**One-button prize machine**

**Who and why**
- Buyers are operators of arcades, cafés and family shops, who order through our dealers.
- They want a small machine that earns in a corner and can be looked after by someone with hand tools.

**What it is**
- An illuminated, glazed cabinet for one player. Small bagged prizes on header cards hang on show. One well-timed press wins a prize, and a badly timed press wins nothing.

**Targets**
- 500 machines a year
- At most 600 wide, 900 deep and 1,850 mm high, without the mains cord
- At most 70 kg empty
- At least 30 prizes on show, of 80 g each; allow 3 kg in total
- A prize the size of a 75 mm cube reaches the player's hand
- Button 650 to 850 mm above the floor
- Win or miss settled within 2 seconds of the press

**Use and abuse**
- Indoors, switched on all day, often unattended
- Players lean on the controls with 200 N
- No arm can reach the hanging prizes from the prize outlet
- Staff may push the display about while loading; this must not harm the drive
- Motion stops when the prize display is opened
- A worn prize holder can be changed on site

**Safety**
- IEC 60335-2-82. Loaded, it must not tip at 10 degrees, with its doors in any position.

**Must accept**
- 230 V through an IEC 60320 C14 inlet, at most 150 W
- Note acceptor: bezel 90 by 120 mm, four M4 fixings at 108 by 96 mm
- Coin selector as a later option: opening 38 by 100 mm

**Our shop**
- We build sheet-metal cabinets. Tooling money covers two small moulds and no press tools. Assembly is by hand, by a small team.

**Design reasoning**

**What the brief really asks**

Three loads matter. The display carries 3 kg, possibly all on one side while it is being loaded. A player puts 200 N on the controls. The cabinet must also stand a 10 degree tilt, which is hard for something tall and narrow. Everything else is about releasing one prize out of thirty with a single press.

**Turning the prizes past one point**

A straight row with a travelling release is the first idea. A header card needs about 28 mm, so 30 prizes take 840 mm, and the cabinet may be only 600 wide. Two rows would need a second axis and a very wide outlet. A ring solves both. With 36 holders gripping at a radius of 163 mm, the pitch is 2π × 163 / 36 = 28 mm, inside a body 480 wide. Every prize passes the same point, so one release and one chute at the front are enough.

An actuator on each holder would mean 36 of them and slip rings. Instead each holder is a plain sprung clip, and a single pusher fixed under the roof opens whichever clip stands beneath it.

The ring could hang from the roof, which would give it the same height datum as the pusher. But the roof is 1 mm sheet, and lifting it off would take the loaded ring with it. I stand the ring on a column above the deck. The price is height scatter between ring and pusher, and the pusher has to allow for it.

**Hit or miss at the clip's tail**

Each clip's tail is a blade 2.5 mm wide. Under the pusher, 92 mm from the axis, the tails are 16 mm apart. The pusher rod ends in a 3 mm nose with a 0.5 mm edge radius. Its flat meets a blade over 2.5 + 2 = 4.5 mm, which is 28% of the pitch. It passes cleanly over 16 − 2.5 − 3 = 10.5 mm.

The stroke is 30 mm: 15 to reach the tail and 15 to press it, which opens the clip about 22 degrees. The nose is 18 long, so on a miss the rod's shoulder stops 3 mm above the tails. Those 3 mm take up the height scatter.

The clip spring gives 27 N at 13 mm from the pin, so the tail needs 27 × 13 / 42 = 8 N to start and about 16 N when open. The jaw's mouth points 60 degrees down, so the card slides off.

**Pusher drive**

A crank of 15 mm throw runs in a slotted acetal yoke, which pushes the rod through a spring preloaded to 34 N. That is twice what a healthy clip needs, so the spring yields only on a jam. A jam begins at mid-stroke, where the crank sees 34 N × 15 mm = 0.51 N m, rising to about 0.6. The 50:1 gearmotor is rated at 0.8 N m. At 60 rpm a stroke takes one second.

**Ring drive**

The prizes have an inertia of about 3 kg × 0.16² = 0.08 kg m², and the ring brings it to about 0.1. Stopping from 6 rpm in a tenth of a second takes 0.1 × 0.63 / 0.1 = 0.6 N m. The 500:1 gearmotor gives 1.5 N m, with a peak of 2.5.

Staff will turn the ring by hand, so the hub is clamped on a cork washer by disc springs set to 330 N. At a friction of 0.45 and a mean radius of 13 mm the cork alone slips at 1.9 N m, between the motor's rating and its peak. A full load of prizes adds 0.2, and the hub washer's friction comes on top. The slotted index disc sits on the hub, on the driven side of the slip, so position is not lost.

Two 6001 bearings stand 228.5 mm apart. All 30 N at one clip gives 30 × 0.163 = 4.9 N m, or 21 N on each bearing. The lower bearing carries the weight. The upper one is bonded to the shaft at whatever height the welded column gives it.

**Keeping arms out of the chute**

Prizes fall through an acrylic fence into a sheet steel chute, pass an infrared sensor and land in a bin that reaches back beyond the flap's swing. At 75 degrees the polycarbonate flap meets the hemmed nose of a baffle, and the two block the straight way up, but for about 30 mm at each side of the flap. Behind the flap's end about 127 mm stays open, where an arm could bend round the baffle. The hexagonal outlet is 136 mm over its corners and passes an upright square of 86 mm.

**A narrow cabinet that stays up**

The mass goes low. The floor is 2.5 mm steel, and the extra 1.5 mm over the panels adds about 3 kg at the bottom. The upper back is 0.8 mm, the glass 4 mm, and the lid and sign box are aluminium.

With the casters turned inward, the front wheels stand 203 mm ahead of the middle, and the left ones 186 beside it. Without ballast I estimate the centre of mass at 760 high and 38 forward when empty, and at 780 high and 36 forward with 3 kg of prizes. With both doors in their worst places the loaded machine would then tip at 9.9 degrees to the left, just short of 10. Its centre of mass would lie only 780 × tan 9.9° = 136 mm inside the left wheels.

So a 10 mm steel plate of 5.9 kg is bolted under the floor, 88 to the right of the middle and 10 behind it. That puts the centre of mass at 700 high and 34 forward when empty, which is 169 behind the front wheels, and at 720 high and 32 forward when loaded. The tipping angles of the loaded machine are:
- Forward, doors shut: atan(171 / 720) = 13 degrees.
- To the left, doors in their worst places: (64 × 136 + 5.9 × 274) / 69.9 = 148 mm, and atan(148 / 720) = 11.6 degrees.
- Forward, both doors swung straight out: with 7.3 and 2.7 kg they bring the centre of mass 25 mm further forward, and atan(146 / 720) = 11.5 degrees.
- The same with all prizes at the front clip: 2.9 × 163 / 69.9 = 7 mm more, and atan(139 / 720) = 10.9 degrees.

The console projects 208 mm. Its leverage about the front wheels is 285 mm, so with a weight of 656 N it takes 656 × 169 / 285, or about 390 N, on its edge to tip a free-standing machine. Two M6 anchors in the deck's rear flange strap it to the wall.

**Console and service door**

Two folded steel arms on a 4 mm bar carry the acrylic console. The door's skin closes two channel ribs into boxes behind it. At the edge, 200 N × 208 mm = 42 N m; across locks 590 mm apart that is about 70 N. The door also holds the note acceptor and a blanked coin opening. A slotted stay stops it at 95 degrees, before the console meets the cabinet.

**Making 500 a year**

Cabinet pieces are laser cut, folded and welded, then powder coated. That asks for straight bends, reliefs and holes away from folds, or holes drilled afterwards. The two moulds go to the clip's jaw and lever, at 18,000 each a year. Shafts, rods and housings are turned. The dish is a laser-cut disc with a rolled rim welded on, because a spun one would need a mandrel. The clips' rubber pads are cut square from bought strip, because rounded ones would need a steel-rule die. Acrylic is laser cut, routed, sawn or bent hot; screw heads that bear on it sit on wave washers, because it creeps.

Gearmotors, bearings, coupling, locks, hinges, glass, button, acceptor, lights and power supply are bought.

**Wiring**

The 24 V supply is rated at 150 W, and the machine draws 4.5 A at most, or 108 W. The roof loom climbs inside a rear post. The door loom crosses in a free bow under the bin and climbs near the hinge line, so it is as slack open as shut. Floor, door and rear panels have earth studs. A switch behind the glass door's header cuts the motors.

**Assembly and service**

The base is welded, coated, given its ballast and put on casters. The column is built on the bench, then bolted in, followed by the clip ring. The dressed door, chute and electrics come next, then the glass, and the roof with the pusher already in it. The lid lifts off for the pusher. A 10 mm hole in the dish lets a driver reach the screw of the clip above it, so one clip is changed in place.

**Check against the brief**

- Size: met. The body is 480 wide, or 544 with both front caster pedals swung outward; 775 deep over console and inlet; 1,674 high.
- Mass: to be weighed. The pieces add up to about 67 kg with the ballast, which leaves 3 kg for paint and cables.
- Prizes: met with 36 × 80 g = 2.9 kg, for narrow bags. Wide prizes overlap at a 28 mm pitch, so some clips stay empty. At 75 mm wide 2π × 163 / 75 = 13.7, so only 13 hang side by side, short of 30. The buyer must still say how wide the 30 are. At 75 mm they would need a ring of 30 × 75 / (2π) = 358 mm radius, too large for a cabinet 600 wide, so that width needs a second ring or fewer prizes.
- 75 mm prize: met, with an 86 mm opening.
- Button height: met, 767 mm at the top of the dome.
- Result in 2 seconds: one second for the stroke and 0.3 for the fall to the sensor leave 0.7 for braking, to be tested.
- 200 N on the controls: it does not tip, since that takes about 390 N without the strap. The strength of console and door is to be tested.
- Tilt: above 10 degrees by calculation, free-standing. I estimate 13 degrees with doors shut, 11.5 with both doors in their worst places, and 10.9 with the prizes all in front too. That is close for an estimate: the centre of mass must be worked out from weighed pieces, then tilt-tested. The wall strap is still part of installation, against a hard push on the console.
- Arm in the outlet: to be tested with a probe, also round the baffle, which must be lengthened if the prizes are reached.
- Hand turning: not shown yet. The cork slips at 2.1 N m under load; the hub washer's share must be worked out, and the springs eased if the sum nears 2.5. The cork's friction is to be tested.
- Stop on opening, clip change: met by the door switch and the dish hole.
- Power and payment fittings: met. The 108 W stays under 150 W at the C14 inlet if the supply is over 72% efficient, as such supplies are. The acceptor's M4 studs stand at 108 × 96, and the coin opening is 38 × 100.
- Two moulds, no press tools: met. The clips' pads need no die, and the dish no mandrel.
- IEC 60335-2-82 as a whole, and running all day: to be tested.

design.py (build123d, millimetres) builds the pieces and their assembly, and ends with product, the parts list, where each made piece names the folder of its shop programs. Its other words: bodies: what moves as one, the first standing still; joins: how the copies of a body hold; joints: a tree, each at 0 in the pose drawn; stops: copies that meet at the end of a range; loops: pins that close a linkage; followers: pushed along until they touch; springs: their two ends; cables: drawn only; order: each copy with the way it comes from, and how far; show: about six seconds of the product at work; along: threaded on before the wire is fixed; carries: the load of its use; yearly: how many are made in a year; spec: the ratings, loads, sizes and flows of such a product; drives: what moves each axis; tools: tool points with their payload. Part 1 of 4:

FILE: design.py
"""Prize machine: a ring of sprung clips on a lit column, and a pusher that opens one clip."""

from math import cos, radians, sin, tan

from build123d import *


# Sheet and holes
THIN, THICK, BRACKET_T, CHUTE_T, BACK_T, FLOOR_T = 1, 1.5, 2, 0.8, 0.8, 2.5
CLEAR = {3: 3.4, 4: 4.5, 5: 5.5, 6: 6.6}
CLINCH = {3: (4.2, 6.3, 1.5), 4: (5.4, 7.9, 2), 5: (6.4, 8.7, 2), 6: (8.7, 11, 4)}  # shank, body, height
WAVE_WASHER, WAVE_T = {3: (3.2, 7), 4: (4.3, 9)}, 0.5  # DIN 137, bore and outside, as pressed
GROMMET_HOLE, LOOM_HOLE, RIB_HOLE, LEAD_HOLE = 16, 25, 10, 6  # a three-way plug passes the first, an eight-way plug the second

# Cabinet: half width, half depth, and heights above the floor
HX, HY = 240, 280
FLOOR_Z, DECK_Z, CEILING_Z = 70, 815, 1445
BASE_H, CASE_H = DECK_Z - FLOOR_Z, CEILING_Z - DECK_Z
BASE_MID, CASE_MID = FLOOR_Z + BASE_H / 2, DECK_Z + CASE_H / 2
STILE, REVEAL, KICK_H, RAIL_H = 18, 15, 17, 25
OPENING_X = HX - STILE
BACK_SCREW_IN, RIVET_ZS, RIVET_HOLE, INLET_PANEL_TOP = 11, (-330, -220), 4.1, 250
BACK_LOCKS = [((0, 762), 1), ((0, 278), -1)]  # each with the way of its cam, up or down
STIFFENER_L, STIFFENER_W, STIFFENER_H, ROOF_STIFFENER_YS = 432, 24, 14, (-160, 60)
DECK_BEAM, MOTOR_HATCH = (470, 25, 25, THICK), (112, 50)  # the ring motor comes out downward on its bracket
SILL_Y, SILL_H, SILL_FOOT, SILL_SCREW_PITCH, SILL_SCREW_Z = -268, 22, 14, 340, 16
# The ballast, the heavy floor and the light top let the loaded cabinet stand a tilt of 13 degrees with its wheels turned inward, and about 11 with both doors open.
# On site it is strapped to the wall by the two M6 in the deck's rear flange: standing free, 390 N on the console's edge would tip it.
CASTER_X, CASTER_Y, CASTER_PITCH, CASTER_PLATE_T, CASTER_TRAIL, WHEEL_D = 206, 223, 44, 2.5, 20, 50
BALLAST, BALLAST_SIZE, BALLAST_PITCH = (88, 10), (250, 300, 10), (210, 260)  # under the floor, clear of the swivelling casters
ANCHOR_PITCH, ANCHOR_Z = 380, 801
EARTH_STUD, GLOW_LEAD = (150, 200), (-20, -228)

# Service door and what it carries, as (x, height)
DOOR_X, DOOR_GAP = OPENING_X - 2, 1.6
DOOR_Z, DOOR_TOP = FLOOR_Z + KICK_H + DOOR_GAP, DECK_Z - RAIL_H - DOOR_GAP
PIVOT, PIVOT_PIN, PIVOT_BORE, LUG_L, LUG_T = (-206, -272.5), (6, 12), 6.1, 30, 6
DOOR_OPEN = 95  # the stay stops the door 12 degrees before its console would meet the left stile
STAY_X, STAY_DOOR_Y, STAY_POST_Y, STAY_POST_D = 150, 11.5, 55, 20  # from the pivot
STAY_W, STAY_T, STAY_SLOT, PIVOT_SHOULDER = 18, 4, 6.3, 5
STAY_Z = DOOR_Z + THIN + LUG_T
STAY_REACH = (Vector(STAY_X, STAY_POST_Y) - Vector(STAY_X, STAY_DOOR_Y).rotate(Axis.Z, -DOOR_OPEN)).length
DOOR_STOP_LEG, DOOR_STOP_H = 12, 300
LOCKS = [(193, 735), (193, 145)]
LOCK_D, LOCK_FLATS, CAM_DEPTH, CAM_SQUARE, CAM_REACH, CAM_T = 19, 16, 16, 6, 40, 3  # standard 19 mm cam lock
ACCEPTOR, ACCEPTOR_BEZEL, ACCEPTOR_STUDS = (152, 455), (90, 120), (108, 96)
BLANK, BLANK_SIZE, BLANK_SCREWS, BOLT_NECK = (158, 642), (64, 124), (50, 106), 4  # covers the standard coin selector's cut-out
HEX, HEX_LIT_R, HEX_R, HEX_OPEN_R, HEX_T = (-104, 248), 99, 92, 68, 10
HEX_STUDS, HEX_GROOVE, HEX_GROOVE_W, HEX_GROOVE_DEPTH, HEX_GROOVE_R = (136, 78), 78, 5, 6, 10
FLAP_Y, FLAP_Z, FLAP_W, FLAP_H, FLAP_T, FLAP_OPEN = -276.5, 338, 124, 159, 4, 75
FLAP_HINGE_PITCH, FLAP_HINGE_LEAF, FLAP_STRIP = 50, 14, (70, 14)
DOOR_EARTH = (-100, 410)

# Console, about the middle of its lower rear edge
CONSOLE = (-66, -HY, 645)
CONSOLE_W, CONSOLE_D, CONSOLE_R, CONSOLE_PLATE_T = 246, 208, 45, 12
BAND_H, BAND_T, BAND_INSET = 56, 2, 3
PANEL_INSET, PANEL_T = 13, 3
CONSOLE_TOP = 2 * CONSOLE_PLATE_T + BAND_H + PANEL_T
CONSOLE_SCREWS = [(x, y) for x in (-95, 95) for y in (-30, -170)]
CORE_X, CORE_D, CORE_LIP, CORE_SCREWS = 106, 180, 20, (180, 32)
CONSOLE_BAR, CONSOLE_BAR_T, DOOR_RIB_L = (220, 52), 4, 695
CORE_Z = CONSOLE[2] + CONSOLE_PLATE_T + BAND_H / 2
CORE = (CONSOLE[0], CORE_Z)
BUTTON, BUTTON_D, BUTTON_STEM, BUTTON_TRAVEL = (24, -152), 72, 24, 3  # 60 mm class arcade button, M24 stem
DISPLAY, DISPLAY_WINDOW = (22, -60), (46, 24)
DISPLAY_CASE, DISPLAY_DEPTH, DISPLAY_CORNER, DISPLAY_LEAD = (58, 36), 8, 3, 14
DISPLAY_POCKET, DISPLAY_PAD_D, DISPLAY_PAD_T = DISPLAY_DEPTH + 1, 26, 1.5  # the pad is squeezed by a third

# Showcase
POST_W, POST_Y, POST_FOOT, POST_SLOT_XS, POST_SLOT_PITCH, POST_SLOTS = 40, 207, 12, (208, 223), 28, 21
POST_INSIDE = (POST_W - THIN - BACK_T, HY - POST_Y - THIN - BACK_T)
CAP = (HX - BACK_T - POST_INSIDE[0] / 2, HY - BACK_T - POST_INSIDE[1] / 2)
CAP_SIZE, CAP_T, CAP_SCREW_Y = [size - 0.2 for size in POST_INSIDE], 5, 23
GLASS_T, CHANNEL_W, CHANNEL_H, CHANNEL_WALL, GASKET_WALL = 4, 10, 8, 1, 2
GLASS_X, GLASS_Y = 232, -272  # middle planes of the side and front panes
GLASS_FRONT, GLASS_BACK = GLASS_Y - GLASS_T / 2, GLASS_Y + GLASS_T / 2
GLASS_H, SIDE_GLASS_END = CASE_H - 2 * (CHANNEL_WALL + GASKET_WALL), POST_Y - 2
SEAM_X, SEAM_GAP, GLASS_DOOR_H = 200, 2, CASE_H - 8
SIDE_CHANNEL_L = POST_Y - GLASS_Y - CHANNEL_W / 2
FRONT_CHANNEL_L = GLASS_X - CHANNEL_W / 2 - SEAM_X - SEAM_GAP
GLASS_HINGE_ZS, GLASS_HINGE_H, GLASS_HINGE_LEAF, GLASS_HINGE_OUT = (CASE_MID - 226, CASE_MID + 226), 32, 17, 6
GLASS_LOCK, LOCK_PLATE, LOCK_PLATE_T, LOCK_PAD_T, KEEPER_T = (176, CASE_MID), (44, 36), 2, 1, 8
GLASS_HOLE, LOCK_WASHER, LOCK_HOOK_W = 21, (28, 1), 30
INTERLOCK, INTERLOCK_Y, INTERLOCK_HOLE, SWITCH_BRACKET = (160, 1422), -258, (28, 14), (44, 18, 38)  # behind the header
HEADER_H, HEADER_T, HEADER_Z, FRONT_HEADER = 50, 0.5, 1436, (392, 62)
MIRROR, MIRROR_T, TAPE_T, TAPE_X = (392, 620), 2, 1.5, 130
FENCE_X, FENCE_FRONT, FENCE_REAR, FENCE_H, FENCE_T = 130, -251, -77, 64, 3
FENCE_SCREWS = [(x, y) for x in (-143, 143) for y in (-215, -120)]

# Roof and sign
ROOF_H, ROOF_LIP, BAR_W, BAR_T, BAR_SCREW, BAR_HOLE = 39, 22, 24, 10, 150, 5
LID_Z = CEILING_Z + ROOF_H + BAR_T
BAR_X, BAR_Y = HX - BAR_W / 2, HY - BAR_W / 2
LID_SCREWS = [(x, y) for x in (-BAR_X, BAR_X) for y in (-BAR_SCREW, BAR_SCREW)] + [(x, BAR_Y) for x in (-BAR_SCREW, BAR_SCREW)]
FRONT_BAR_SCREWS = [(x, -BAR_Y) for x in (-BAR_SCREW, BAR_SCREW)]
SIGN_H, SIGN_D, SIGN_LIP, SIGN_FACE_T = 180, 68, 16, 3
SIGN_SCREWS, SIGN_LEAD, DRIVER_HOLE = [(x, y) for x in (-BAR_X, BAR_X) for y in (-262, -228)], (195, -236), 12
FACE_SCREWS = [(x, z) for x in (-228, 0, 228) for z in (9, SIGN_H - 9)]
CEILING_LIGHT_X, CEILING_LIGHT_L, CORNER_LEAD = 140, 300, (215, -250)

# Chute
CHUTE_LEFT, CHUTE_RIGHT, BIN_RIGHT, CHUTE_FRONT, CHUTE_REAR = -195, 152, -10, -253, -78
CHUTE_TOP, SLOPE_TOP, SLOPE_FOOT, BIN_Z, CHUTE_TAB = DECK_Z - THICK, 760, 550, 133, 14
CHUTE_FOOT = BIN_Z + 2 * CHUTE_T
BIN_REAR, BIN_KNEE, BIN_SLOPE = 10, 530, 55  # the bin reaches back beyond the flap's sweep, so that a 130 mm prize lies clear of it
BIN_KNEE_FOOT = BIN_KNEE - (BIN_REAR - CHUTE_REAR) * tan(radians(BIN_SLOPE))
CHUTE_Y, CHUTE_HALF = (CHUTE_FRONT + CHUTE_REAR) / 2, (CHUTE_REAR - CHUTE_FRONT) / 2
CHUTE_STUDS = [(x, CHUTE_Y + y) for x in (CHUTE_LEFT - 13, CHUTE_RIGHT + 13) for y in (-55, 55)]
HOOD_Z, COLLAR_Y, RIB_NOTCH = 385, -277, (-174, -263.5)  # hood, walls and floor close the bin against the door and its rib
BAFFLE_L, BAFFLE_HEM, FLAP_STOP = 207, 8, 145  # its nose meets the opened flap this far from the hinge, and leaves a throat of 143
BAFFLE_NOSE = Vector(FLAP_Y, FLAP_Z) + Vector(0.5 + FLAP_T + 2 * CHUTE_T, -FLAP_STOP).rotate(Axis.Z, FLAP_OPEN)
PRIZE_SENSOR, PRIZE_SENSOR_PITCH = (0, 720), 130  # under the front clip and above the slope, where every prize falls past it

# Pedestal, column and ring drive
PEDESTAL_HALF, PEDESTAL_H, PEDESTAL_FOOT = 75, 200, 23
PEDESTAL_SCREWS, DECK_LEAD = (70, 124), (0, 38)
COLUMN_Z = DECK_Z + PEDESTAL_H + BRACKET_T
COLUMN_R, COLUMN_WALL, COLUMN_H, FOOT_D, END_PLATE_T = 63, 2, 215, 148, 6
WINDOW_ARC, WINDOW_T, SHELL_ARC = 128, 2, 252
COLUMN_SCREWS, COLUMN_LEAD, HEAD_LEAD = (56, 86), (0, 50), (30, 40)
DISH_Z = COLUMN_Z + COLUMN_H + 2 * END_PLATE_T
DISH_R, DISH_H, DISH_T = 158, 26, 1.5
DISH_HOLE = 10  # a driver reaches the screw of the clip above it
BEARING_BORE, BEARING_D, BEARING_W = 12, 28, 8  # 6001
HOUSING_D, HOUSING_T, PILOT_D, PILOT_H, HOUSING_BORE, HOUSING_PCR = 58, 8, 36, 4, 23, 23.5
LOWER_BEARING_Z, UPPER_BEARING_Z = COLUMN_Z + PILOT_H - BEARING_W, DISH_Z + DISH_T - PILOT_H
BRACKET_H, BRACKET_X, BRACKET_FOOT, BRACKET_W, BRACKET_SCREWS = 62, 34, 53, 46, (92, 26)
GEARBOX_D, MOTOR_PCR, MOTOR_BOSS, MOTOR_SHAFT, MOTOR_FLAT, MOTOR_REACH = 37, 15.5, 12, 6, 2.5, 21  # 37 mm gearmotor
MOTOR_PILOT = MOTOR_BOSS + 0.3
RING_GEARBOX_L, PUSHER_GEARBOX_L, MOTOR_CAN_L = 29, 24, 50
COUPLING_Z, COUPLING_D, COUPLING_L, COUPLING_SCREW = 965, 25, 30, 5.5
SHAFT_Z, SHAFT_TAIL_D, SHAFT_TAIL_L, SHAFT_BODY_D, SHAFT_NECK_D, SHAFT_THREAD, SHAFT_TOP = 984, 8, 19, 15, 10, 8, 1294
END_FLOAT, SLIP_FIT, FLAT_DEPTH = 1, 0.04, 0.5
COLLAR_Z, COLLAR_D, COLLAR_H, FRICTION_T = 1254.5, 37, 8.5, 1
HUB_Z = COLLAR_Z + COLLAR_H + FRICTION_T
HUB_D, HUB_T, HUB_BOSS_D, HUB_H, HUB_PCR = 68, 11, 24, 16, 27
HUB_WASHER_T, DISC_SPRING_H = 1.6, 0.8  # the nut sets each spring from 1.05 to this: 330 N, and the hub slips at 1.9 N m
DISC_SPRING_Z = HUB_Z + HUB_H + HUB_WASHER_T
HUB_NUT_Z = DISC_SPRING_Z + 2 * DISC_SPRING_H
INDEX_R, INDEX_SLOT, INDEX_SENSOR_SCREWS = 45, (7, 3), [(-10, 53), (10, 53)]
RING_Z, RING_R, RING_T = HUB_Z + HUB_T, 155, 3

# Clip, about its pin: x outward, z up
CLIPS, CLIP_R, CLIP_OPEN = 36, 134, 25
CLIP_NOSE, CLIP_TAIL, CLIP_TOP, CLIP_CROWN_R, NOSE_W = 36, -55, 21, 55, 24
TAIL_W, TAIL_ROOT = 2.5, -33  # a blade: the pusher's nose lands on it over 4.5 of the 16 mm from tail to tail
CLIP_FLOOR, CLIP_WALL, DRAFT = -13, 2.5, 1
CLIP_Z = RING_Z + RING_T - CLIP_FLOOR
CLIP_PIN, CLIP_BORE, EAR_IN, EAR_T, EAR_R, EAR_FOOT = (3, 16), 3.2, 4, 3, 4.8, 8
JAW_HEEL, JAW_PEG_X, JAW_PEG_D, JAW_SCREW_X = -37, -31, 4, 11
JAW_KNEE, MOUTH_SLOPE, MOUTH_L = 24, 60, 15  # the mouth points down, so that a card slides off the opened jaw
PAD, PAD_AT = (8, 16, 1.5), 9.5
JAW_TOP = CLIP_FLOOR + CLIP_WALL
MOUTH = Pos(JAW_KNEE, 0, JAW_TOP) * Rot(0, MOUTH_SLOPE, 0)
CLIP_SPRING_X, CLIP_SPRING_D, CLIP_SPRING_WIRE, CLIP_SPRING_L = -13, 8, 1, 22

# Pusher
PUSHER_Y, THROW, CRANK_Z = -92, 15, 1414
COVER_X, COVER_FRONT, COVER_REAR, COVER_H, COVER_CHIN, COVER_LIP = 55, -106, -28, 108, 12, 17
COVER_SCREWS = [(x, y) for x in (-46, 46) for y in (-76, -40)]
FRAME_X, FRAME_FRONT, FRAME_REAR, FRAME_H, FRAME_SCREWS = 36, -103, -58, 107, [(-27, -76), (27, -76)]
FRAME_Z = CEILING_Z - FRAME_H
CRANK_D, CRANK_T, CRANK_Y, CRANK_PIN_D, CRANK_PIN_L = 40, 10, -69, 5, 16
YOKE_W, YOKE_H, YOKE_FRONT, YOKE_REAR, YOKE_SLOT, YOKE_SLOT_DEPTH = 66, 20, -7, 12, (38, 5.1), 6
YOKE_Z = CRANK_Z + THROW
GUIDE_X, GUIDE_D, HOME_X, HOME_GAP, TAPPING_PILOT, TAPPING_HEAD = 27, 6, -27, 1, 2.3, 2.4
HOME_Y, HOME_SENSOR_L = PUSHER_Y + YOKE_REAR + TAPPING_HEAD + HOME_GAP, 35
ROD_D, ROD_Z, ROD_L, ROD_NOSE_D, ROD_NOSE_L, ROD_NOSE_R = 8, 1327, 159, 3, 18, 0.5  # the rod's shoulder stops 3 above the tails
BUSH_THREAD, BUSH_L, BUSH_COLLAR = 12, 10, (16, 2)
BUSH_PILOT, BUSH_LAND, BUSH_BORE = (12.3, 1.8), (8.15, 3), 8.7  # the short land bears a flange that is bent 2 degrees off
YOKE_BORES = [(ROD_D + 0.1, 0), (GUIDE_D + 0.4, GUIDE_X)]
ROD_SPRING_D, ROD_SPRING_WIRE, ROD_SPRING_L, OVERLOAD, SEAT_T = 13, 1.2, 38, 20, 2  # a clip that can't open takes 15 of the overload travel
ECLIP_T, GROOVE_W = 0.7, 0.75  # DIN 6799
ROD_SPRING_Z = YOKE_Z - YOKE_H / 2 - ROD_SPRING_L
ROD_CLIP_ZS = (ROD_SPRING_Z - SEAT_T - ECLIP_T, YOKE_Z + YOKE_H / 2)
GUIDE_CLIP_ZS = (FRAME_Z + BRACKET_T, CEILING_Z - BRACKET_T - ECLIP_T - 0.8)

# Electrics, about the middle of their tray
TRAY = (88, -55, FLOOR_Z + FLOOR_T)
TRAY_X, TRAY_Y, TRAY_H, TRAY_FOOT, TRAY_PANEL_H, TRAY_STUDS = 62, 200, 12, 18, 76, (144, 240)
BOARD, BOARD_T, BOARD_Y, BOARD_HOLES, STANDOFF_H, SOCKET_H = (110, 150), 1.6, -65, (100, 140), 8, 6
BOARD_Z = TRAY_H - THIN + STANDOFF_H
SOCKETS = {"supply": (30, 67), "interlock": (30, -67), "column": (-28, 67), "roof": (2, 67), "door": (-47, -35), "prize": (-47, 50), "service": (-8, -67), "speaker": (-47, 33), "glow": (-32, -67)}
SUPPLY, SUPPLY_Y, SUPPLY_SCREW_PITCH = (97, 159, 30), 110, 78  # 150 W enclosed supply
COUNTERS, COUNTER_HOLE, TEST_BUTTON = [(-27, 57), (27, 57)], (42, 22), (-27, 30)
INLET, INLET_HOLE, INLET_PITCH, INLET_DEPTH, BOOT_L = (90, 170), (28, 48), 40, 45, 50  # IEC 60320 C14
INLET_EARTH, BACK_EARTH = (170, 170), (170, 300)
TERMINAL_T, TOOTHED_T = 0.8, 0.5
SPEAKER, SPEAKER_PITCH, VENT, VENT_PITCH, VENT_Z = (-130, 170), 62, (44, 4), 12, 690
JUNCTION, ROOF_JUNCTION, DOOR_JUNCTION, COLUMN_JUNCTION_Z, EDGE_LEAD = (90, 16, 12), (110, 190), (-30, 460), 730, 290
HINGE_TIE, HINGE_TIE_X, HINGE_TIE_ZS = (13, 13, 4), -206.5, (150, 350)  # between the door's left flange and its rib
LOOP_Z, LOOP_DOOR_Z, LOOP_LEAD, LOOP_TIE, LOOP_EARTH = 125, 110, 22, 120, 5  # the door's leads under the bin: heights, ways out from the pivot, and the earth lead's offset
WALL_PLUG = (-150, 790, 18)

UP, DOWN, FORE, AFT, LEFT, RIGHT = (0, 0, 1), (0, 0, -1), (0, -1, 0), (0, 1, 0), (-1, 0, 0), (1, 0, 0)
ON_BASE = (Align.CENTER, Align.CENTER, Align.MIN)


# ---------------------------------------------------------------- planes, patterns and sketches


def top(z=0):
    """Sketch plane of (x, y)."""
    return Plane.XY.offset(z)


def front(y=0, datum=0):
    """Sketch plane of (x, height), facing the player; the piece's origin lies at the height datum."""
    return Plane((0, y, -datum), RIGHT, FORE)


def side(x=0, datum=0):
    """Sketch plane of (y, height)."""
    return Plane((x, 0, -datum), AFT, RIGHT)


def four(pitches, centre=(0, 0)):
    return [(centre[0] + i * pitches[0] / 2, centre[1] + j * pitches[1] / 2) for i in (-1, 1) for j in (-1, 1)]


def two(pitch, centre=(0, 0)):
    return [(centre[0] + i * pitch / 2, centre[1]) for i in (-1, 1)]


def polar(radius, count, start=0):
    return [(radius * cos(radians(start + 360 * k / count)), radius * sin(radians(start + 360 * k / count))) for k in range(count)]


def circles(plane, points, d):
    with BuildSketch(plane) as sketch:
        with Locations(*points):
            Circle(d / 2)
    return sketch.sketch


def rectangles(plane, points, size, corner=0):
    with BuildSketch(plane) as sketch:
        with Locations(*points):
            RectangleRounded(*size, corner) if corner else Rectangle(*size)
    return sketch.sketch


def between(plane, us, vs, corner=0):
    """A rectangle by its limits."""
    return rectangles(plane, [(sum(us) / 2, sum(vs) / 2)], (abs(us[1] - us[0]), abs(vs[1] - vs[0])), corner)


def slots(plane, points, length, width, angle=0):
    with BuildSketch(plane) as sketch:
        with Locations(*points):
            SlotOverall(length, width, rotation=angle)
    return sketch.sketch


def outline(plane, points):
    area = sum(a[0] * b[1] - b[0] * a[1] for a, b in zip(points, points[1:] + points[:1]))
    with BuildSketch(plane) as sketch:
        Polygon(*(points if area > 0 else points[::-1]), align=None)
    return sketch.sketch


def hexagon(plane, radius, corner=0, centre=(0, 0)):
    with BuildSketch(plane) as sketch:
        with Locations(centre):
            RegularPolygon(radius, 6, rotation=90)
        if corner:
            fillet(sketch.vertices(), corner)
    return sketch.sketch


def double_d(plane, points, play=0, angle=0):
    """The section of a cam lock's barrel."""
    with BuildSketch(plane) as sketch:
        with Locations(*points):
            Circle((LOCK_D + play) / 2)
            with PolarLocations((LOCK_FLATS + play + 4) / 2, 2, angle):
                Rectangle(4, LOCK_D, mode=Mode.SUBTRACT)
    return sketch.sketch


def folded(plane, points, t, radius=None):
    """Section of folded sheet: the points follow one face, and the sheet lies to their left. The inside radius is t unless given."""
    face = [Vector(*p) for p in points]
    ways = [(b - a).normalized() for a, b in zip(face, face[1:])]
    lefts = [Vector(-w.Y, w.X) for w in ways]
    other = [p + (a + b) * (t / (1 + a.dot(b))) for p, a, b in zip(face, lefts[:1] + lefts, lefts + lefts[-1:])]
    with BuildSketch(plane) as sketch:
        Polygon(*face, *other[::-1], align=None)
        for p, q, a, b in zip(face[1:], other[1:], ways, ways[1:]):
            inner, outer = (q, p) if a.cross(b).Z > 0 else (p, q)
            fillet(sketch.vertices().sort_by_distance(inner)[0], radius or t)
            fillet(sketch.vertices().sort_by_distance(outer)[0], (radius or t) + t)
    return sketch.sketch


def turned(points):
    """Half section (radius, z) of a round piece."""
    return outline(Plane.XZ, points)


def pierce(sketch, depth=4):
    """Cuts the sketch through the wall in which its plane lies."""
    extrude(sketch, depth, both=True, mode=Mode.SUBTRACT)


CASTERS = four((2 * CASTER_X, 2 * CASTER_Y))
CASTER_SCREWS = [p for caster in CASTERS for p in four((CASTER_PITCH, CASTER_PITCH), caster)]
BALLAST_SCREWS = four(BALLAST_PITCH, BALLAST)
CAPS = two(2 * CAP[0], (0, CAP[1]))
POST_SCREWS = [(x, y + dy) for x, y in CAPS for dy in (-CAP_SCREW_Y, CAP_SCREW_Y)]
BACK_SCREWS = two(2 * (HX - BACK_SCREW_IN), (0, BASE_MID))
RIVETS = [(x, BASE_MID + z) for z in RIVET_ZS for x, _ in BACK_SCREWS]
ANCHORS, SILL_SCREWS = two(ANCHOR_PITCH, (0, ANCHOR_Z)), two(SILL_SCREW_PITCH, (0, DECK_Z + SILL_SCREW_Z))
STAY_ON_DOOR, STAY_ON_POST = [(PIVOT[0] + STAY_X, PIVOT[1] + y) for y in (STAY_DOOR_Y, STAY_POST_Y)]
DOOR_RIBS = two(CONSOLE_BAR[0] + STIFFENER_W, (CONSOLE[0], (DOOR_Z + DOOR_TOP) / 2))
HEX_LEAD, DISH_ACCESS = (HEX[0] - HEX_GROOVE, HEX[1]), (CLIP_R + JAW_SCREW_X, 0)
HOUSING_SCREWS, MOTOR_SCREWS = polar(HOUSING_PCR, 3, 90), polar(MOTOR_PCR, 4, 45)
RING_SCREWS, INDEX_SCREWS = polar(HUB_PCR, 4, 45), polar(HUB_PCR, 2)
FLAP_STUDS, FLAP_SCREWS = [two(FLAP_HINGE_PITCH, (HEX[0], FLAP_Z + z)) for z in (FLAP_HINGE_LEAF, -FLAP_HINGE_LEAF)]
LIGHT_LEADS, CORNER_LEADS = two(2 * CEILING_LIGHT_X, (0, CEILING_LIGHT_L / 2 - 10)), two(2 * CORNER_LEAD[0], (0, CORNER_LEAD[1]))
BAR_HOLES = two(2 * BAR_SCREW)
SIDE_BAR_HOLES = BAR_HOLES + [(y, 0) for _, y in SIGN_SCREWS[:2]]
PUSHER_LEAD = (-30, 28)


# ---------------------------------------------------------------- base


def make_side_panel():
    """One piece for both sides: the right one is turned over."""
    with BuildPart() as part:
        extrude(folded(top(), [(STILE, HY - THIN), (0, HY - THIN), (0, -HY), (STILE, -HY)], THIN), BASE_H / 2, both=True)
        pierce(circles(front(HY), [(BACK_SCREW_IN, 0)], CLINCH[4][0]))
        pierce(circles(front(HY), [(BACK_SCREW_IN, s * z) for s in (-1, 1) for z in RIVET_ZS], RIVET_HOLE))
    return part.part


def make_door_jamb():
    """Spot welded behind a stile."""
    with BuildPart() as part:
        extrude(folded(top(), [(STILE + THIN - REVEAL, THIN - HY), (STILE, THIN - HY), (STILE, REVEAL - HY)], THIN), BASE_H / 2, both=True)
    return part.part


def make_door_stop():
    """The shut service door bears on one."""
    with BuildPart() as part:
        extrude(folded(top(), [(0, -DOOR_STOP_LEG), (0, 0), (-DOOR_STOP_LEG, 0)], THIN), DOOR_STOP_H / 2, both=True)
    return part.part


def pan(height, t):
    """The tray that floor and deck share, flanged up or down, and slit for the jambs' lips."""
    x, rear, way, half, slit = HX - THIN, HY - THIN, 1 if height > 0 else -1, OPENING_X - 0.3, t + 0.1
    with BuildPart() as part:
        extrude(folded(front(rear - 2 * t), [(-x, height), (-x, 0), (x, 0), (x, height)][::way], t), rear + HY - 4 * t)
        extrude(folded(side(), [(-HY, height), (-HY, 0), (rear, 0), (rear, height)][::way], t), half, both=True)
        pierce(rectangles(top(), two(2 * half + slit, (0, -HY)), (slit, 2 * REVEAL + 1)))
    return part.part


def make_floor_pan():
    with BuildPart() as part:
        add(pan(KICK_H, FLOOR_T))
        pierce(circles(top(), CASTER_SCREWS + BALLAST_SCREWS, CLINCH[6][0]))
        pierce(circles(top(), FRONT_BAR_SCREWS, CLINCH[4][0]))
        pierce(circles(top(), four(TRAY_STUDS, TRAY) + [EARTH_STUD], 4))
        pierce(circles(top(), [GLOW_LEAD], GROMMET_HOLE))
    return part.part


def make_ballast_plate():
    """Keeps the loaded cabinet standing at 10 degrees with its doors open."""
    with BuildPart() as part:
        add(slab(*BALLAST_SIZE))
        with GridLocations(*BALLAST_PITCH, 2, 2):
            Hole(CLEAR[6] / 2)
    return part.part


def make_deck():
    with BuildPart() as part:
        add(pan(-RAIL_H, THICK))
        pierce(between(top(), (FENCE_T - FENCE_X, FENCE_X - FENCE_T), (FENCE_FRONT, FENCE_REAR - FENCE_T), 4))
        pierce(circles(top(), four(PEDESTAL_SCREWS) + POST_SCREWS, CLEAR[5]))
        pierce(circles(top(), FENCE_SCREWS, CLINCH[4][0]))
        pierce(circles(top(), CHUTE_STUDS, 4))
        pierce(rectangles(top(), [(0, 0)], MOTOR_HATCH, 3))
        pierce(circles(top(), [DECK_LEAD], GROMMET_HOLE))
        pierce(circles(top(), [CAP], LOOM_HOLE))
        pierce(circles(front(HY, DECK_Z), ANCHORS, CLINCH[6][0]))
    return part.part


def stiffener(length):
    y = STIFFENER_W / 2
    with BuildPart() as part:
        extrude(folded(side(), [(-y, STIFFENER_H), (-y, 0), (y, 0), (y, STIFFENER_H)], THIN), length / 2, both=True)
    return part.part


def make_stiffener():
    return stiffener(STIFFENER_L)


def make_door_rib():
    """The door's skin closes it into a box, which carries the console. The left one hides the lead of the hexagon's light."""
    with BuildPart() as part:
        add(stiffener(DOOR_RIB_L))
        Hole(RIB_HOLE / 2)
    return part.part


def make_deck_beam():
    with BuildPart() as part:
        add(channel(*DECK_BEAM))
        with Locations(*two(PEDESTAL_SCREWS[0])):
            Hole(CLEAR[5] / 2)
    return part.part


def pivot_lug(flange):
    edge = -OPENING_X - PIVOT[0]
    with BuildPart() as part:
        extrude(between(top(), (edge, edge + LUG_L), (flange - HY - PIVOT[1], 10), 1), LUG_T)
        Hole(PIVOT_BORE / 2)
    return part.part


def make_pivot_lug():
    return pivot_lug(THICK)


def make_floor_lug():
    return pivot_lug(FLOOR_T)


def make_stay_lug():
    """Welded on the door's lower flange.."""
    with BuildPart() as part:
        extrude(between(top(), (-LUG_L / 2, LUG_L / 2), (2 * THIN - HY - STAY_ON_DOOR[1], 9), 1), LUG_T)
        Hole(5 / 2)  # M5
    return part.part


STAY_POST_H, STAY_POST_TAP = STAY_Z - FLOOR_Z - FLOOR_T, 10


def make_stay_post():
    with BuildPart() as part:
        Cylinder(STAY_POST_D / 2, STAY_POST_H, align=ON_BASE)
        step(4.2, 0, STAY_POST_H, Mode.SUBTRACT)
        step(5, STAY_POST_H - STAY_POST_TAP, STAY_POST_H, Mode.SUBTRACT)  # M5
    return part.part


def make_door_stay():
    """Hinged on the door."""
    near, far = STAY_POST_Y - STAY_DOOR_Y - 10, STAY_REACH + 6 / 2
    with BuildPart() as part:
        with BuildSketch():
            with Locations((0, STAY_REACH / 2)):
                SlotCenterToCenter(STAY_REACH, STAY_W, rotation=90)
            with Locations((0, (near + far) / 2)):
                SlotOverall(far - near, STAY_SLOT, rotation=90, mode=Mode.SUBTRACT)
        extrude(amount=STAY_T)
        Hole(STAY_SLOT / 2)
    return part.part


def make_door_sill():
    with BuildPart() as part:
        extrude(folded(side(), [(0, SILL_H), (0, 0), (SILL_FOOT, 0)], THIN), SEAM_X - SEAM_GAP, both=True)
        pierce(circles(front(0, DECK_Z), SILL_SCREWS, CLINCH[3][0]))
    return part.part


def rear_panel(low, high):
    """Lies on the side panels' rear flanges, and is flanged in between them."""
    with BuildPart() as part:
        extrude(between(front(0, BASE_MID), (2 - HX, HX - 2), (low + 2 * THIN, high - 2 * THIN), 2), THIN)
        extrude(folded(side(0, BASE_MID), [(-REVEAL, low), (0, low), (0, high), (-REVEAL, high)], THIN), DOOR_X, both=True)
    return part.part


def make_inlet_panel():
    """Riveted on: it stays on the cabinet with the mains leads and the speaker.."""
    face = front(0, BASE_MID)
    with BuildPart() as part:
        add(rear_panel(DOOR_Z, INLET_PANEL_TOP))
        pierce(rectangles(face, [INLET], INLET_HOLE))
        pierce(circles(face, two(INLET_PITCH, INLET), CLEAR[3]))
        pierce(circles(face, RIVETS, RIVET_HOLE))
        pierce(circles(face, four((SPEAKER_PITCH, SPEAKER_PITCH), SPEAKER) + [INLET_EARTH], 4))
        pierce(slots(face, [(SPEAKER[0] + 8 * k, SPEAKER[1]) for k in range(-3, 4)], *VENT, 90))
        pierce(slots(face, [(VENT_PITCH * k, SPEAKER[1]) for k in range(-6, 4)], *VENT, 90))
    return part.part


def make_back_panel():
    """Two cam locks secure it, and two screws draw it tight.."""
    face = front(0, BASE_MID)
    with BuildPart() as part:
        add(rear_panel(INLET_PANEL_TOP + DOOR_GAP, DOOR_TOP))
        pierce(circles(face, BACK_SCREWS, CLEAR[4]))
        pierce(circles(face, [BACK_EARTH], 4))
        pierce(double_d(face, [lock for lock, _ in BACK_LOCKS], 0.3, 90))
        pierce(slots(face, [(VENT_PITCH * k, VENT_Z) for k in range(-7, 8)], *VENT, 90))
    return part.part


def make_service_door():
    face = front(0, DOOR_Z)
    with BuildPart() as part:
        extrude(folded(side(0, DOOR_Z), [(REVEAL, DOOR_TOP), (0, DOOR_TOP), (0, DOOR_Z), (REVEAL, DOOR_Z)], THIN), DOOR_X - 2 * THIN, both=True)
        extrude(folded(top(2 * THIN), [(-DOOR_X, REVEAL), (-DOOR_X, 0), (DOOR_X, 0), (DOOR_X, REVEAL)], THIN), DOOR_TOP - DOOR_Z - 4 * THIN)
        with Locations((PIVOT[0], PIVOT[1] + HY)):
            Hole(6.3 / 2)
        pierce(double_d(face, LOCKS, 0.3))
        pierce(rectangles(face, [ACCEPTOR], [size + 1 for size in ACCEPTOR_BEZEL], 2))
        pierce(rectangles(face, [BLANK], (38, 100), 2))
        pierce(rectangles(face, four(BLANK_SCREWS, BLANK), (BOLT_NECK + 0.3, BOLT_NECK + 0.3)))
        pierce(hexagon(face, HEX_OPEN_R, 3, HEX))
        pierce(circles(face, four(HEX_STUDS, HEX), CLEAR[3]))
        pierce(circles(face, [HEX_LEAD], LEAD_HOLE))
        pierce(circles(face, FLAP_STUDS, 3))
        pierce(circles(face, four(ACCEPTOR_STUDS, ACCEPTOR) + [DOOR_EARTH], 4))
        pierce(circles(face, four(CORE_SCREWS, CORE), CLEAR[5]))
        pierce(circles(face, [CORE], GROMMET_HOLE))
    return part.part


def make_coin_blank():
    with BuildPart() as part:
        with BuildSketch():
            RectangleRounded(*BLANK_SIZE, 6)
        extrude(amount=THICK)
        pierce(rectangles(top(), four(BLANK_SCREWS), (BOLT_NECK + 0.3, BOLT_NECK + 0.3)))
    return part.part


def make_lock_cam():
    with BuildPart() as part:
        with BuildSketch():
            with Locations((CAM_REACH / 2 - 4, 0)):
                SlotOverall(CAM_REACH + 8, 16)
            Rectangle(CAM_SQUARE + 0.2, CAM_SQUARE + 0.2, mode=Mode.SUBTRACT)
        extrude(amount=CAM_T)
    return part.part


# ---------------------------------------------------------------- prize way


def make_hex_bezel():
    with BuildPart() as part:
        extrude(hexagon(top(), HEX_R, 3), THIN)
        pierce(hexagon(top(), HEX_OPEN_R, 3))
        with GridLocations(*HEX_STUDS, 2, 2):
            Hole(3 / 2)
    return part.part


def hex_track(width):
    """A band along the LED groove."""
    with BuildSketch() as sketch:
        add(hexagon(top(), (HEX_GROOVE + width / 2) / cos(radians(30)), HEX_GROOVE_R + width / 2))
        add(hexagon(top(), (HEX_GROOVE - width / 2) / cos(radians(30)), HEX_GROOVE_R - width / 2), mode=Mode.SUBTRACT)
    return sketch.sketch


def make_hex_diffuser():
    with BuildPart() as part:
        extrude(hexagon(top(), HEX_LIT_R, 12), HEX_T)
        pierce(hexagon(top(), HEX_OPEN_R, 3), HEX_T)
        extrude(hex_track(HEX_GROOVE_W), HEX_GROOVE_DEPTH, mode=Mode.SUBTRACT)
        with GridLocations(*HEX_STUDS, 2, 2):
            Hole(CLEAR[3] / 2)
    return part.part


def make_prize_flap():
    with BuildPart() as part:
        extrude(between(top(), (-FLAP_W / 2, FLAP_W / 2), (-5 - FLAP_H, -5), 6), FLAP_T)
        with Locations(*two(FLAP_HINGE_PITCH, (0, -FLAP_HINGE_LEAF))):
            Hole(CLEAR[3] / 2)
    return part.part


def make_flap_strip():
    """Spreads the load of the hinge's nuts over the flap.."""
    with BuildPart() as part:
        with BuildSketch():
            RectangleRounded(*FLAP_STRIP, 3)
        extrude(amount=THICK)
        with Locations(*two(FLAP_HINGE_PITCH)):
            Hole(CLEAR[3] / 2)
    return part.part


BIN_W, WALL_TOP = BIN_RIGHT - CHUTE_LEFT, CHUTE_TOP - 2
FUNNEL = [(CHUTE_LEFT, SLOPE_FOOT), (BIN_RIGHT, SLOPE_FOOT), (CHUTE_RIGHT, SLOPE_TOP), (CHUTE_RIGHT, WALL_TOP), (CHUTE_LEFT, WALL_TOP)]
BIN_BACK = [(CHUTE_REAR, BIN_KNEE), (BIN_REAR, BIN_KNEE_FOOT), (BIN_REAR, CHUTE_FOOT)]


def bin_wall(x, fore, height):
    """A side of the bin, which reaches forward to the door under the hood."""
    with BuildSketch(side(x, CHUTE_FOOT)) as sketch:
        Polygon((fore, CHUTE_FOOT), *BIN_BACK[::-1], (CHUTE_REAR, height), (CHUTE_FRONT, height), (CHUTE_FRONT, HOOD_Z), (fore, HOOD_Z), align=None)
        fillet(sketch.vertices().sort_by_distance(BIN_BACK[1])[0], 3)
    return sketch.sketch


def rib_notch(z):
    return between(top(z), (CHUTE_LEFT - 5, RIB_NOTCH[0]), (-HY, RIB_NOTCH[1]))


def make_chute_front():
    """Its foot is folded forward as the bin's hood."""
    with BuildPart() as part:
        extrude(outline(front(CHUTE_FRONT, CHUTE_FOOT), FUNNEL), CHUTE_T)
        extrude(folded(side(CHUTE_LEFT, CHUTE_FOOT), [(COLLAR_Y, HOOD_Z), (CHUTE_FRONT, HOOD_Z), (CHUTE_FRONT, SLOPE_FOOT)], CHUTE_T), BIN_W)
        pierce(rib_notch(HOOD_Z - CHUTE_FOOT))
    return part.part


def make_chute_back():
    """Cranked back along the baffle."""
    face = front(CHUTE_REAR, CHUTE_FOOT)
    with BuildPart() as part:
        extrude(outline(face, FUNNEL), -CHUTE_T)
        extrude(folded(side(CHUTE_LEFT, CHUTE_FOOT), [(CHUTE_REAR, SLOPE_FOOT), *BIN_BACK], CHUTE_T), BIN_W)
        pierce(slots(face, [PRIZE_SENSOR], 104, 12))
        pierce(circles(face, two(PRIZE_SENSOR_PITCH, PRIZE_SENSOR), 2.2))
    return part.part


def make_chute_side():
    x = CHUTE_LEFT + CHUTE_T
    with BuildPart() as part:
        extrude(bin_wall(CHUTE_LEFT, RIB_NOTCH[1], WALL_TOP), CHUTE_T)
        extrude(folded(front(CHUTE_Y, CHUTE_FOOT), [(x, SLOPE_TOP), (x, CHUTE_TOP), (CHUTE_LEFT - 22, CHUTE_TOP)], CHUTE_T), CHUTE_HALF - 4, both=True)
        pierce(circles(top(CHUTE_TOP - CHUTE_FOOT), CHUTE_STUDS[:2], 5))
    return part.part


def make_chute_slide():
    z = CHUTE_TOP - CHUTE_T
    with BuildPart() as part:
        extrude(bin_wall(BIN_RIGHT, COLLAR_Y, BIN_KNEE + 10), -CHUTE_T)
        extrude(folded(front(CHUTE_Y, CHUTE_FOOT), [(BIN_RIGHT, BIN_KNEE), *FUNNEL[1:3], (CHUTE_RIGHT, z), (CHUTE_RIGHT + 22, z)], CHUTE_T), CHUTE_HALF, both=True)
        pierce(circles(top(z - CHUTE_FOOT), CHUTE_STUDS[2:], 5))
    return part.part


def make_bin_floor():
    """A tray with its flanges outside the walls, so that a hand meets no cut edge."""
    left, right, rear = CHUTE_LEFT - CHUTE_T, BIN_RIGHT + CHUTE_T, BIN_REAR + 2 * CHUTE_T
    with BuildPart() as part:
        extrude(folded(front(BIN_REAR), [(left, CHUTE_TAB), (left, 0), (right, 0), (right, CHUTE_TAB)], CHUTE_T), BIN_REAR - COLLAR_Y)
        extrude(folded(side(CHUTE_LEFT + CHUTE_T), [(CHUTE_REAR, 0), (rear, 0), (rear, CHUTE_TAB)], CHUTE_T), BIN_W - 2 * CHUTE_T)
        pierce(rib_notch(0), CHUTE_TAB)
    return part.part


def make_baffle():
    """About its hemmed nose. The opened flap meets that, and the two shut the chute against an arm."""
    t = CHUTE_T
    left, right, nose = CHUTE_LEFT + t, BIN_RIGHT - t, side(CHUTE_LEFT + 3 * t)
    with BuildPart() as part:
        with BuildSketch(nose):
            Circle(2 * t)
            Circle(t, mode=Mode.SUBTRACT)
            Rectangle(2 * t, 4 * t, align=(Align.MAX, Align.CENTER), mode=Mode.SUBTRACT)
            with Locations((0, t)):
                Rectangle(BAFFLE_L, t, align=(Align.MAX, Align.MIN))
            with Locations((0, -t)):
                Rectangle(BAFFLE_HEM, t, align=Align.MAX)
        extrude(amount=BIN_W - 6 * t)
        extrude(folded(front(-30), [(right, 2 * t - CHUTE_TAB), (right, 2 * t), (left, 2 * t), (left, 2 * t - CHUTE_TAB)], t), BAFFLE_L - 50)
    return part.part


def make_chute_fence():
    x, inner = FENCE_X, FENCE_X - FENCE_T
    foot = (FENCE_FRONT + 20, FENCE_REAR - 27)
    with BuildPart() as part:
        extrude(folded(top(), [(x, FENCE_FRONT), (x, FENCE_REAR), (-x, FENCE_REAR), (-x, FENCE_FRONT)], FENCE_T), FENCE_H)
        pierce(between(side(), (foot[0] - FENCE_T, foot[1] + FENCE_T), (0, 3 * FENCE_T)), x)
        extrude(folded(front(foot[1]), [(inner, 20), (inner, 0), (x + 22, 0)], FENCE_T), foot[1] - foot[0])  # feet
        extrude(folded(front(foot[1]), [(-x - 22, 0), (-inner, 0), (-inner, 20)], FENCE_T), foot[1] - foot[0])
        with Locations(*FENCE_SCREWS):
            Hole(5 / 2)
    return part.part


# ---------------------------------------------------------------- console


def console_plan(inset, rear=0):
    with BuildSketch() as sketch:
        add(between(top(), (inset - CONSOLE_W / 2, CONSOLE_W / 2 - inset), (inset - CONSOLE_D, -rear)))
        fillet(sketch.vertices().group_by(Axis.Y)[0], CONSOLE_R - inset)
    return sketch.sketch


def make_console_bar():
    """One is welded between the door's ribs, and one behind the console's arms."""
    with BuildPart() as part:
        with BuildSketch():
            RectangleRounded(*CONSOLE_BAR, 1)
            Circle(GROMMET_HOLE / 2, mode=Mode.SUBTRACT)
        extrude(amount=CONSOLE_BAR_T)
        with GridLocations(*CORE_SCREWS, 2, 2):
            Hole(CLINCH[5][0] / 2)
    return part.part


def make_console_arm():
    """One piece for both sides: the left one is turned over."""
    x, z, lip = CORE_X, BAND_H / 2, CORE_X - CORE_LIP
    with BuildPart() as part:
        extrude(folded(front(-CONSOLE_BAR_T), [(lip, -z), (x, -z), (x, z), (lip, z)], THICK), CORE_D - CONSOLE_BAR_T)
        with Locations(*CONSOLE_SCREWS):
            Hole(CLINCH[4][0] / 2)
    return part.part


def make_console_base():
    with BuildPart() as part:
        extrude(console_plan(0), CONSOLE_PLATE_T)
        with Locations(*CONSOLE_SCREWS):
            Hole(CLEAR[4] / 2)
    return part.part


def make_console_rim():
    """Bears the whole panel, and holds the display in a pocket under it."""
    with BuildPart() as part:
        add(make_console_base())
        extrude(rectangles(top(CONSOLE_PLATE_T), [DISPLAY], [size + 0.4 for size in DISPLAY_CASE], DISPLAY_CORNER), -DISPLAY_POCKET, mode=Mode.SUBTRACT)
        with Locations(DISPLAY):
            Hole(DISPLAY_LEAD / 2)
        with Locations(BUTTON):
            Hole((BUTTON_STEM + 0.5) / 2)
    return part.part


def make_display_pad():
    """Soft self-adhesive foam round the lead's hole."""
    with BuildPart() as part:
        Cylinder(DISPLAY_PAD_D / 2, DISPLAY_PAD_T, align=ON_BASE)
        Hole(DISPLAY_LEAD / 2 + 1)
    return part.part


def make_console_band():
    x, y = CONSOLE_W / 2 - BAND_INSET, BAND_INSET - CONSOLE_D
    with BuildPart() as part:
        extrude(folded(top(), [(-x, 0), (-x, y), (x, y), (x, 0)], BAND_T, CONSOLE_R - BAND_INSET - BAND_T), BAND_H)
    return part.part


def make_console_panel():
    with BuildPart() as part:
        extrude(console_plan(PANEL_INSET, 4), PANEL_T)
        with Locations(*CONSOLE_SCREWS):
            Hole(CLEAR[4] / 2)
        with Locations(BUTTON):
            Hole((BUTTON_STEM + 0.5) / 2)
        pierce(rectangles(top(), [DISPLAY], DISPLAY_WINDOW, 2))
    return part.part


# ---------------------------------------------------------------- showcase


def make_upper_back():
    with BuildPart() as part:
        extrude(folded(top(), [(HX, POST_Y - HY), (HX, 0), (-HX, 0), (-HX, POST_Y - HY)], BACK_T), CASE_H / 2, both=True)
    return part.part


def make_rear_post():
    """Closes a corner of the upper back into a box; the left one is turned over."""
    x, y = HX - POST_W, HY - BACK_T - THIN - POST_Y
    with BuildPart() as part:
        extrude(folded(top(), [(x - POST_FOOT, y), (x, y), (x, 0), (HX - BACK_T, 0)], THIN), CASE_H / 2, both=True)
        pierce(slots(front(), [(u, POST_SLOT_PITCH * (k - POST_SLOTS // 2)) for u in POST_SLOT_XS for k in range(POST_SLOTS)], 12, 3, 90))
        pierce(circles(front(), [(GLASS_X, -EDGE_LEAD), (GLASS_X, EDGE_LEAD)], 5))
    return part.part


def make_post_cap():
    with BuildPart() as part:
        with BuildSketch():
            RectangleRounded(*CAP_SIZE, 1.5)
            Circle(LOOM_HOLE / 2, mode=Mode.SUBTRACT)
        extrude(amount=CAP_T)
        with GridLocations(0, 2 * CAP_SCREW_Y, 1, 2):
            Hole(5 / 2)  # M5
    return part.part


def channel(length, width, height, wall):
    with BuildPart() as part:
        Box(length, width, height, align=ON_BASE)
        with Locations((0, 0, wall)):
            Box(length, width - 2 * wall, height, align=ON_BASE, mode=Mode.SUBTRACT)
    return part.part


GASKET = (CHANNEL_W - 2 * CHANNEL_WALL, CHANNEL_H - CHANNEL_WALL, GASKET_WALL)


def make_side_channel():
    return channel(SIDE_CHANNEL_L, CHANNEL_W, CHANNEL_H, CHANNEL_WALL)


def make_front_channel():
    return channel(FRONT_CHANNEL_L, CHANNEL_W, CHANNEL_H, CHANNEL_WALL)


def make_side_gasket():
    return channel(SIDE_CHANNEL_L, *GASKET)


def make_front_gasket():
    return channel(FRONT_CHANNEL_L, *GASKET)


def slab(length, width, thickness):
    with BuildPart() as part:
        Box(length, width, thickness, align=ON_BASE)
    return part.part


def make_side_header():
    return slab(SIDE_GLASS_END - GLASS_FRONT, HEADER_H, HEADER_T)

def make_front_header():
    return slab(*FRONT_HEADER, HEADER_T)


def lock_tab(thickness):
    """Laps the fixed pane, so that the shut door lies flush."""
    with BuildPart() as part:
        with BuildSketch():
            Circle(LOCK_PLATE[1] / 2)
            Rectangle(*LOCK_PLATE, align=(Align.MIN, Align.CENTER))
        extrude(amount=thickness)
        fillet(part.edges().filter_by(Axis.Z).group_by(Axis.X)[-1], 2)
        pierce(double_d(top(), [(0, 0)], 0.3))
    return part.part


def make_lock_plate():
    return lock_tab(LOCK_PLATE_T)


def make_lock_pad():
    return lock_tab(LOCK_PAD_T)


def make_lock_hook():
    """Keyed to the barrel and folded over the door's edge, so that the lock can't be turned in the glass.."""
    edge = SEAM_X - SEAM_GAP - GLASS_LOCK[0] + 0.5
    with BuildPart() as part:
        extrude(folded(front(), [(-LOCK_HOOK_W / 2, 0), (edge, 0), (edge, -LOCK_WASHER[1] - GLASS_T + 0.5)], THIN), LOCK_HOOK_W / 2, both=True)
        fillet(part.edges().filter_by(Axis.Z).group_by(Axis.X)[0], 8)
        pierce(double_d(top(), [(0, 0)], 0.3))
    return part.part


def make_switch_bracket():
    """Welded under the roof."""
    width, foot, height = SWITCH_BRACKET
    with BuildPart() as part:
        extrude(folded(side(), [(foot, 0), (0, 0), (0, -height)], THIN), width / 2, both=True)
        fillet(part.edges().filter_by(Axis.Y).group_by(Axis.Z)[0], 3)
        pierce(rectangles(front(0, CEILING_Z), [(0, INTERLOCK[1])], INTERLOCK_HOLE))
    return part.part


def make_lock_keeper():
    with BuildPart() as part:
        with BuildSketch():
            RectangleRounded(18, 30, 2)
        extrude(amount=KEEPER_T)
    return part.part


# ---------------------------------------------------------------- roof and sign


def make_roof():
    lip = HX - ROOF_LIP
    with BuildPart() as part:
        extrude(folded(front(), [(-lip, ROOF_H), (-HX, ROOF_H), (-HX, 0), (HX, 0), (HX, ROOF_H), (lip, ROOF_H)], THIN), HY - 2 * THIN, both=True)
        extrude(folded(side(), [(-HY, ROOF_H), (-HY, 0), (HY, 0), (HY, ROOF_H - 2 * THIN)], THIN), HX - 2 * THIN, both=True)
        extrude(folded(side(), [(HY, 10), (HY, ROOF_H), (HY - ROOF_LIP, ROOF_H)], THIN), BAR_SCREW + 20, both=True)
        pierce(circles(top(ROOF_H), LID_SCREWS + SIGN_SCREWS, CLINCH[4][0]))
        pierce(circles(top(), POST_SCREWS, CLEAR[5]))
        pierce(circles(top(ROOF_H), POST_SCREWS, DRIVER_HOLE))
        pierce(circles(top(), COVER_SCREWS + FRAME_SCREWS, CLEAR[4]))
        pierce(circles(top(), [(0, PUSHER_Y)], 24))
        pierce(circles(top(), CAPS, LOOM_HOLE))
        pierce(circles(top(), CORNER_LEADS + [PUSHER_LEAD], GROMMET_HOLE))
        pierce(circles(top(), LIGHT_LEADS, LEAD_HOLE))
    return part.part


def light_bar(length, holes):
    with BuildPart() as part:
        Box(length, BAR_W, BAR_T, align=ON_BASE)
        with Locations(*holes):
            Hole(BAR_HOLE / 2)
    return part.part


def make_floor_light_bar():
    return light_bar(2 * HX, BAR_HOLES)


def make_cross_light_bar():
    return light_bar(2 * (HX - BAR_W) - 1, BAR_HOLES)


def make_side_light_bar():
    return light_bar(2 * HY, SIDE_BAR_HOLES)


def make_roof_lid():
    """Lifts off behind the sign, for the pusher and the roof's wiring."""
    fore = SIGN_D - HY + 1
    with BuildPart() as part:
        extrude(folded(side(), [(fore, SIGN_LIP), (fore, 0), (HY, 0)], THIN), HX - BAR_W, both=True)
        extrude(between(top(), (-HX, HX), (fore + 2 * THIN, HY), 2), THIN)
        with Locations(*LID_SCREWS):
            Hole(CLEAR[4] / 2)
    return part.part


def make_sign_box():
    fore, aft = SIGN_FACE_T - HY, SIGN_D - HY
    with BuildPart() as part:
        extrude(folded(side(), [(fore, SIGN_LIP), (fore, 0), (aft, 0), (aft, SIGN_H), (fore, SIGN_H), (fore, SIGN_H - SIGN_LIP)], THICK), HX - 2 * THICK, both=True)
        extrude(folded(top(2 * THICK), [(HX, fore), (HX, aft), (-HX, aft), (-HX, fore)], THICK), SIGN_H - 4 * THICK)
        pierce(circles(front(fore), FACE_SCREWS, CLINCH[3][0]))
        pierce(circles(top(), FRONT_BAR_SCREWS, CLINCH[4][0]))
        pierce(circles(top(), SIGN_SCREWS, CLEAR[4]))
        pierce(circles(top(SIGN_H), SIGN_SCREWS, DRIVER_HOLE))
        pierce(circles(top(), [SIGN_LEAD], GROMMET_HOLE))
    return part.part


def make_sign_face():
    with BuildPart() as part:
        extrude(between(top(), (-HX, HX), (0, SIGN_H), 2), SIGN_FACE_T)
        with Locations(*FACE_SCREWS):
            Hole(4 / 2)
    return part.part


# ---------------------------------------------------------------- pedestal, column and ring


def make_pedestal_half():
    a, foot = PEDESTAL_HALF, PEDESTAL_SCREWS[0] / 2 + 12
    with BuildPart() as part:
        extrude(folded(top(), [(-a, a), (-a, -a), (a - THICK, -a)], THICK), PEDESTAL_H)
        pierce(between(front(-a), (-foot - THICK, foot + THICK), (0, 3 * THICK)))  # bend relief
        extrude(folded(side(), [(-a, 20), (-a, 0), (PEDESTAL_FOOT - a, 0)], THICK), foot, both=True)
        with Locations(*two(PEDESTAL_SCREWS[0], (0, -PEDESTAL_SCREWS[1] / 2))):
            Hole(CLINCH[5][0] / 2)
    return part.part


def make_pedestal_top():
    with BuildPart() as part:
        with BuildSketch():
            RectangleRounded(2 * PEDESTAL_HALF, 2 * PEDESTAL_HALF, 2)
            RectangleRounded(2 * BRACKET_FOOT + 4, HOUSING_D + 6, 4, mode=Mode.SUBTRACT)
        extrude(amount=BRACKET_T)
        with GridLocations(*COLUMN_SCREWS, 2, 2):
            Hole(CLEAR[4] / 2)
        with Locations(COLUMN_LEAD):
            Hole(GROMMET_HOLE / 2 + 1)
    return part.part


def end_plate(radius, lead):
    with BuildPart() as part:
        Cylinder(radius, END_PLATE_T, align=ON_BASE)
        Hole(PILOT_D / 2)
        with Locations(*HOUSING_SCREWS):
            Hole(4 / 2)  # M4
        with Locations(lead):
            Hole(GROMMET_HOLE / 2)
    return part.part


def make_column_foot():
    with BuildPart() as part:
        add(end_plate(FOOT_D / 2, COLUMN_LEAD))
        with Locations(*four(COLUMN_SCREWS), *four(BRACKET_SCREWS)):
            Hole(4 / 2)  # M4
    return part.part


def make_column_head():
    with BuildPart() as part:
        add(end_plate(COLUMN_R, HEAD_LEAD))
        with Locations(*INDEX_SENSOR_SCREWS):
            Hole(3 / 2)  # M3
    return part.part


def arc_wall(radius, thickness, arc, height):
    """A rolled wall that starts on +x."""
    with BuildPart() as part:
        revolve(between(Plane.XZ, (radius, radius + thickness), (0, height)), Axis.Z, arc)
    return part.part


def make_column_shell():
    return arc_wall(COLUMN_R - COLUMN_WALL, COLUMN_WALL, SHELL_ARC, COLUMN_H)


def make_column_window():
    return arc_wall(COLUMN_R, WINDOW_T, WINDOW_ARC, COLUMN_H)


def make_dish_rim():
    """Rolled from strip and welded on the dish, which so needs no mandrel."""
    return arc_wall(DISH_R - DISH_T, DISH_T, 360, DISH_H - DISH_T)


def make_dish():
    with BuildPart() as part:
        Cylinder(DISH_R, DISH_T, align=ON_BASE)
        Hole(PILOT_D / 2)
        with Locations(*HOUSING_SCREWS):
            Hole(CLEAR[4] / 2)
        with Locations(*INDEX_SENSOR_SCREWS):
            Hole(CLEAR[3] / 2)
        with Locations(HEAD_LEAD):
            Hole(GROMMET_HOLE / 2)
        with Locations(DISH_ACCESS):
            Hole(DISH_HOLE / 2)
    return part.part


def make_motor_bracket():
    """All its holes are drilled in one jig after folding. The coupling centres it on the shaft before its screws are tightened.."""
    x, z = BRACKET_X, BRACKET_H - BRACKET_T
    with BuildPart() as part:
        extrude(folded(front(), [(-BRACKET_FOOT, z), (-x, z), (-x, 0), (x, 0), (x, z), (BRACKET_FOOT, z)], BRACKET_T), BRACKET_W / 2, both=True)
        Hole(MOTOR_PILOT / 2)
        with Locations(*MOTOR_SCREWS):
            Hole(CLEAR[3] / 2)
        with GridLocations(*BRACKET_SCREWS, 2, 2):
            Hole(CLEAR[4] / 2)
    return part.part


def rim(part, z, d):
    """The circular edge of that diameter at that height."""
    return part.edges().filter_by(GeomType.CIRCLE).filter_by(lambda e: abs(e.radius - d / 2) < 0.001 and (e.arc_center - Vector(0, 0, z)).length < 0.001)


def step(d, z0, z1, mode=Mode.ADD):
    """One diameter of a round piece."""
    extrude(circles(top(z0), [(0, 0)], d), z1 - z0, mode=mode)
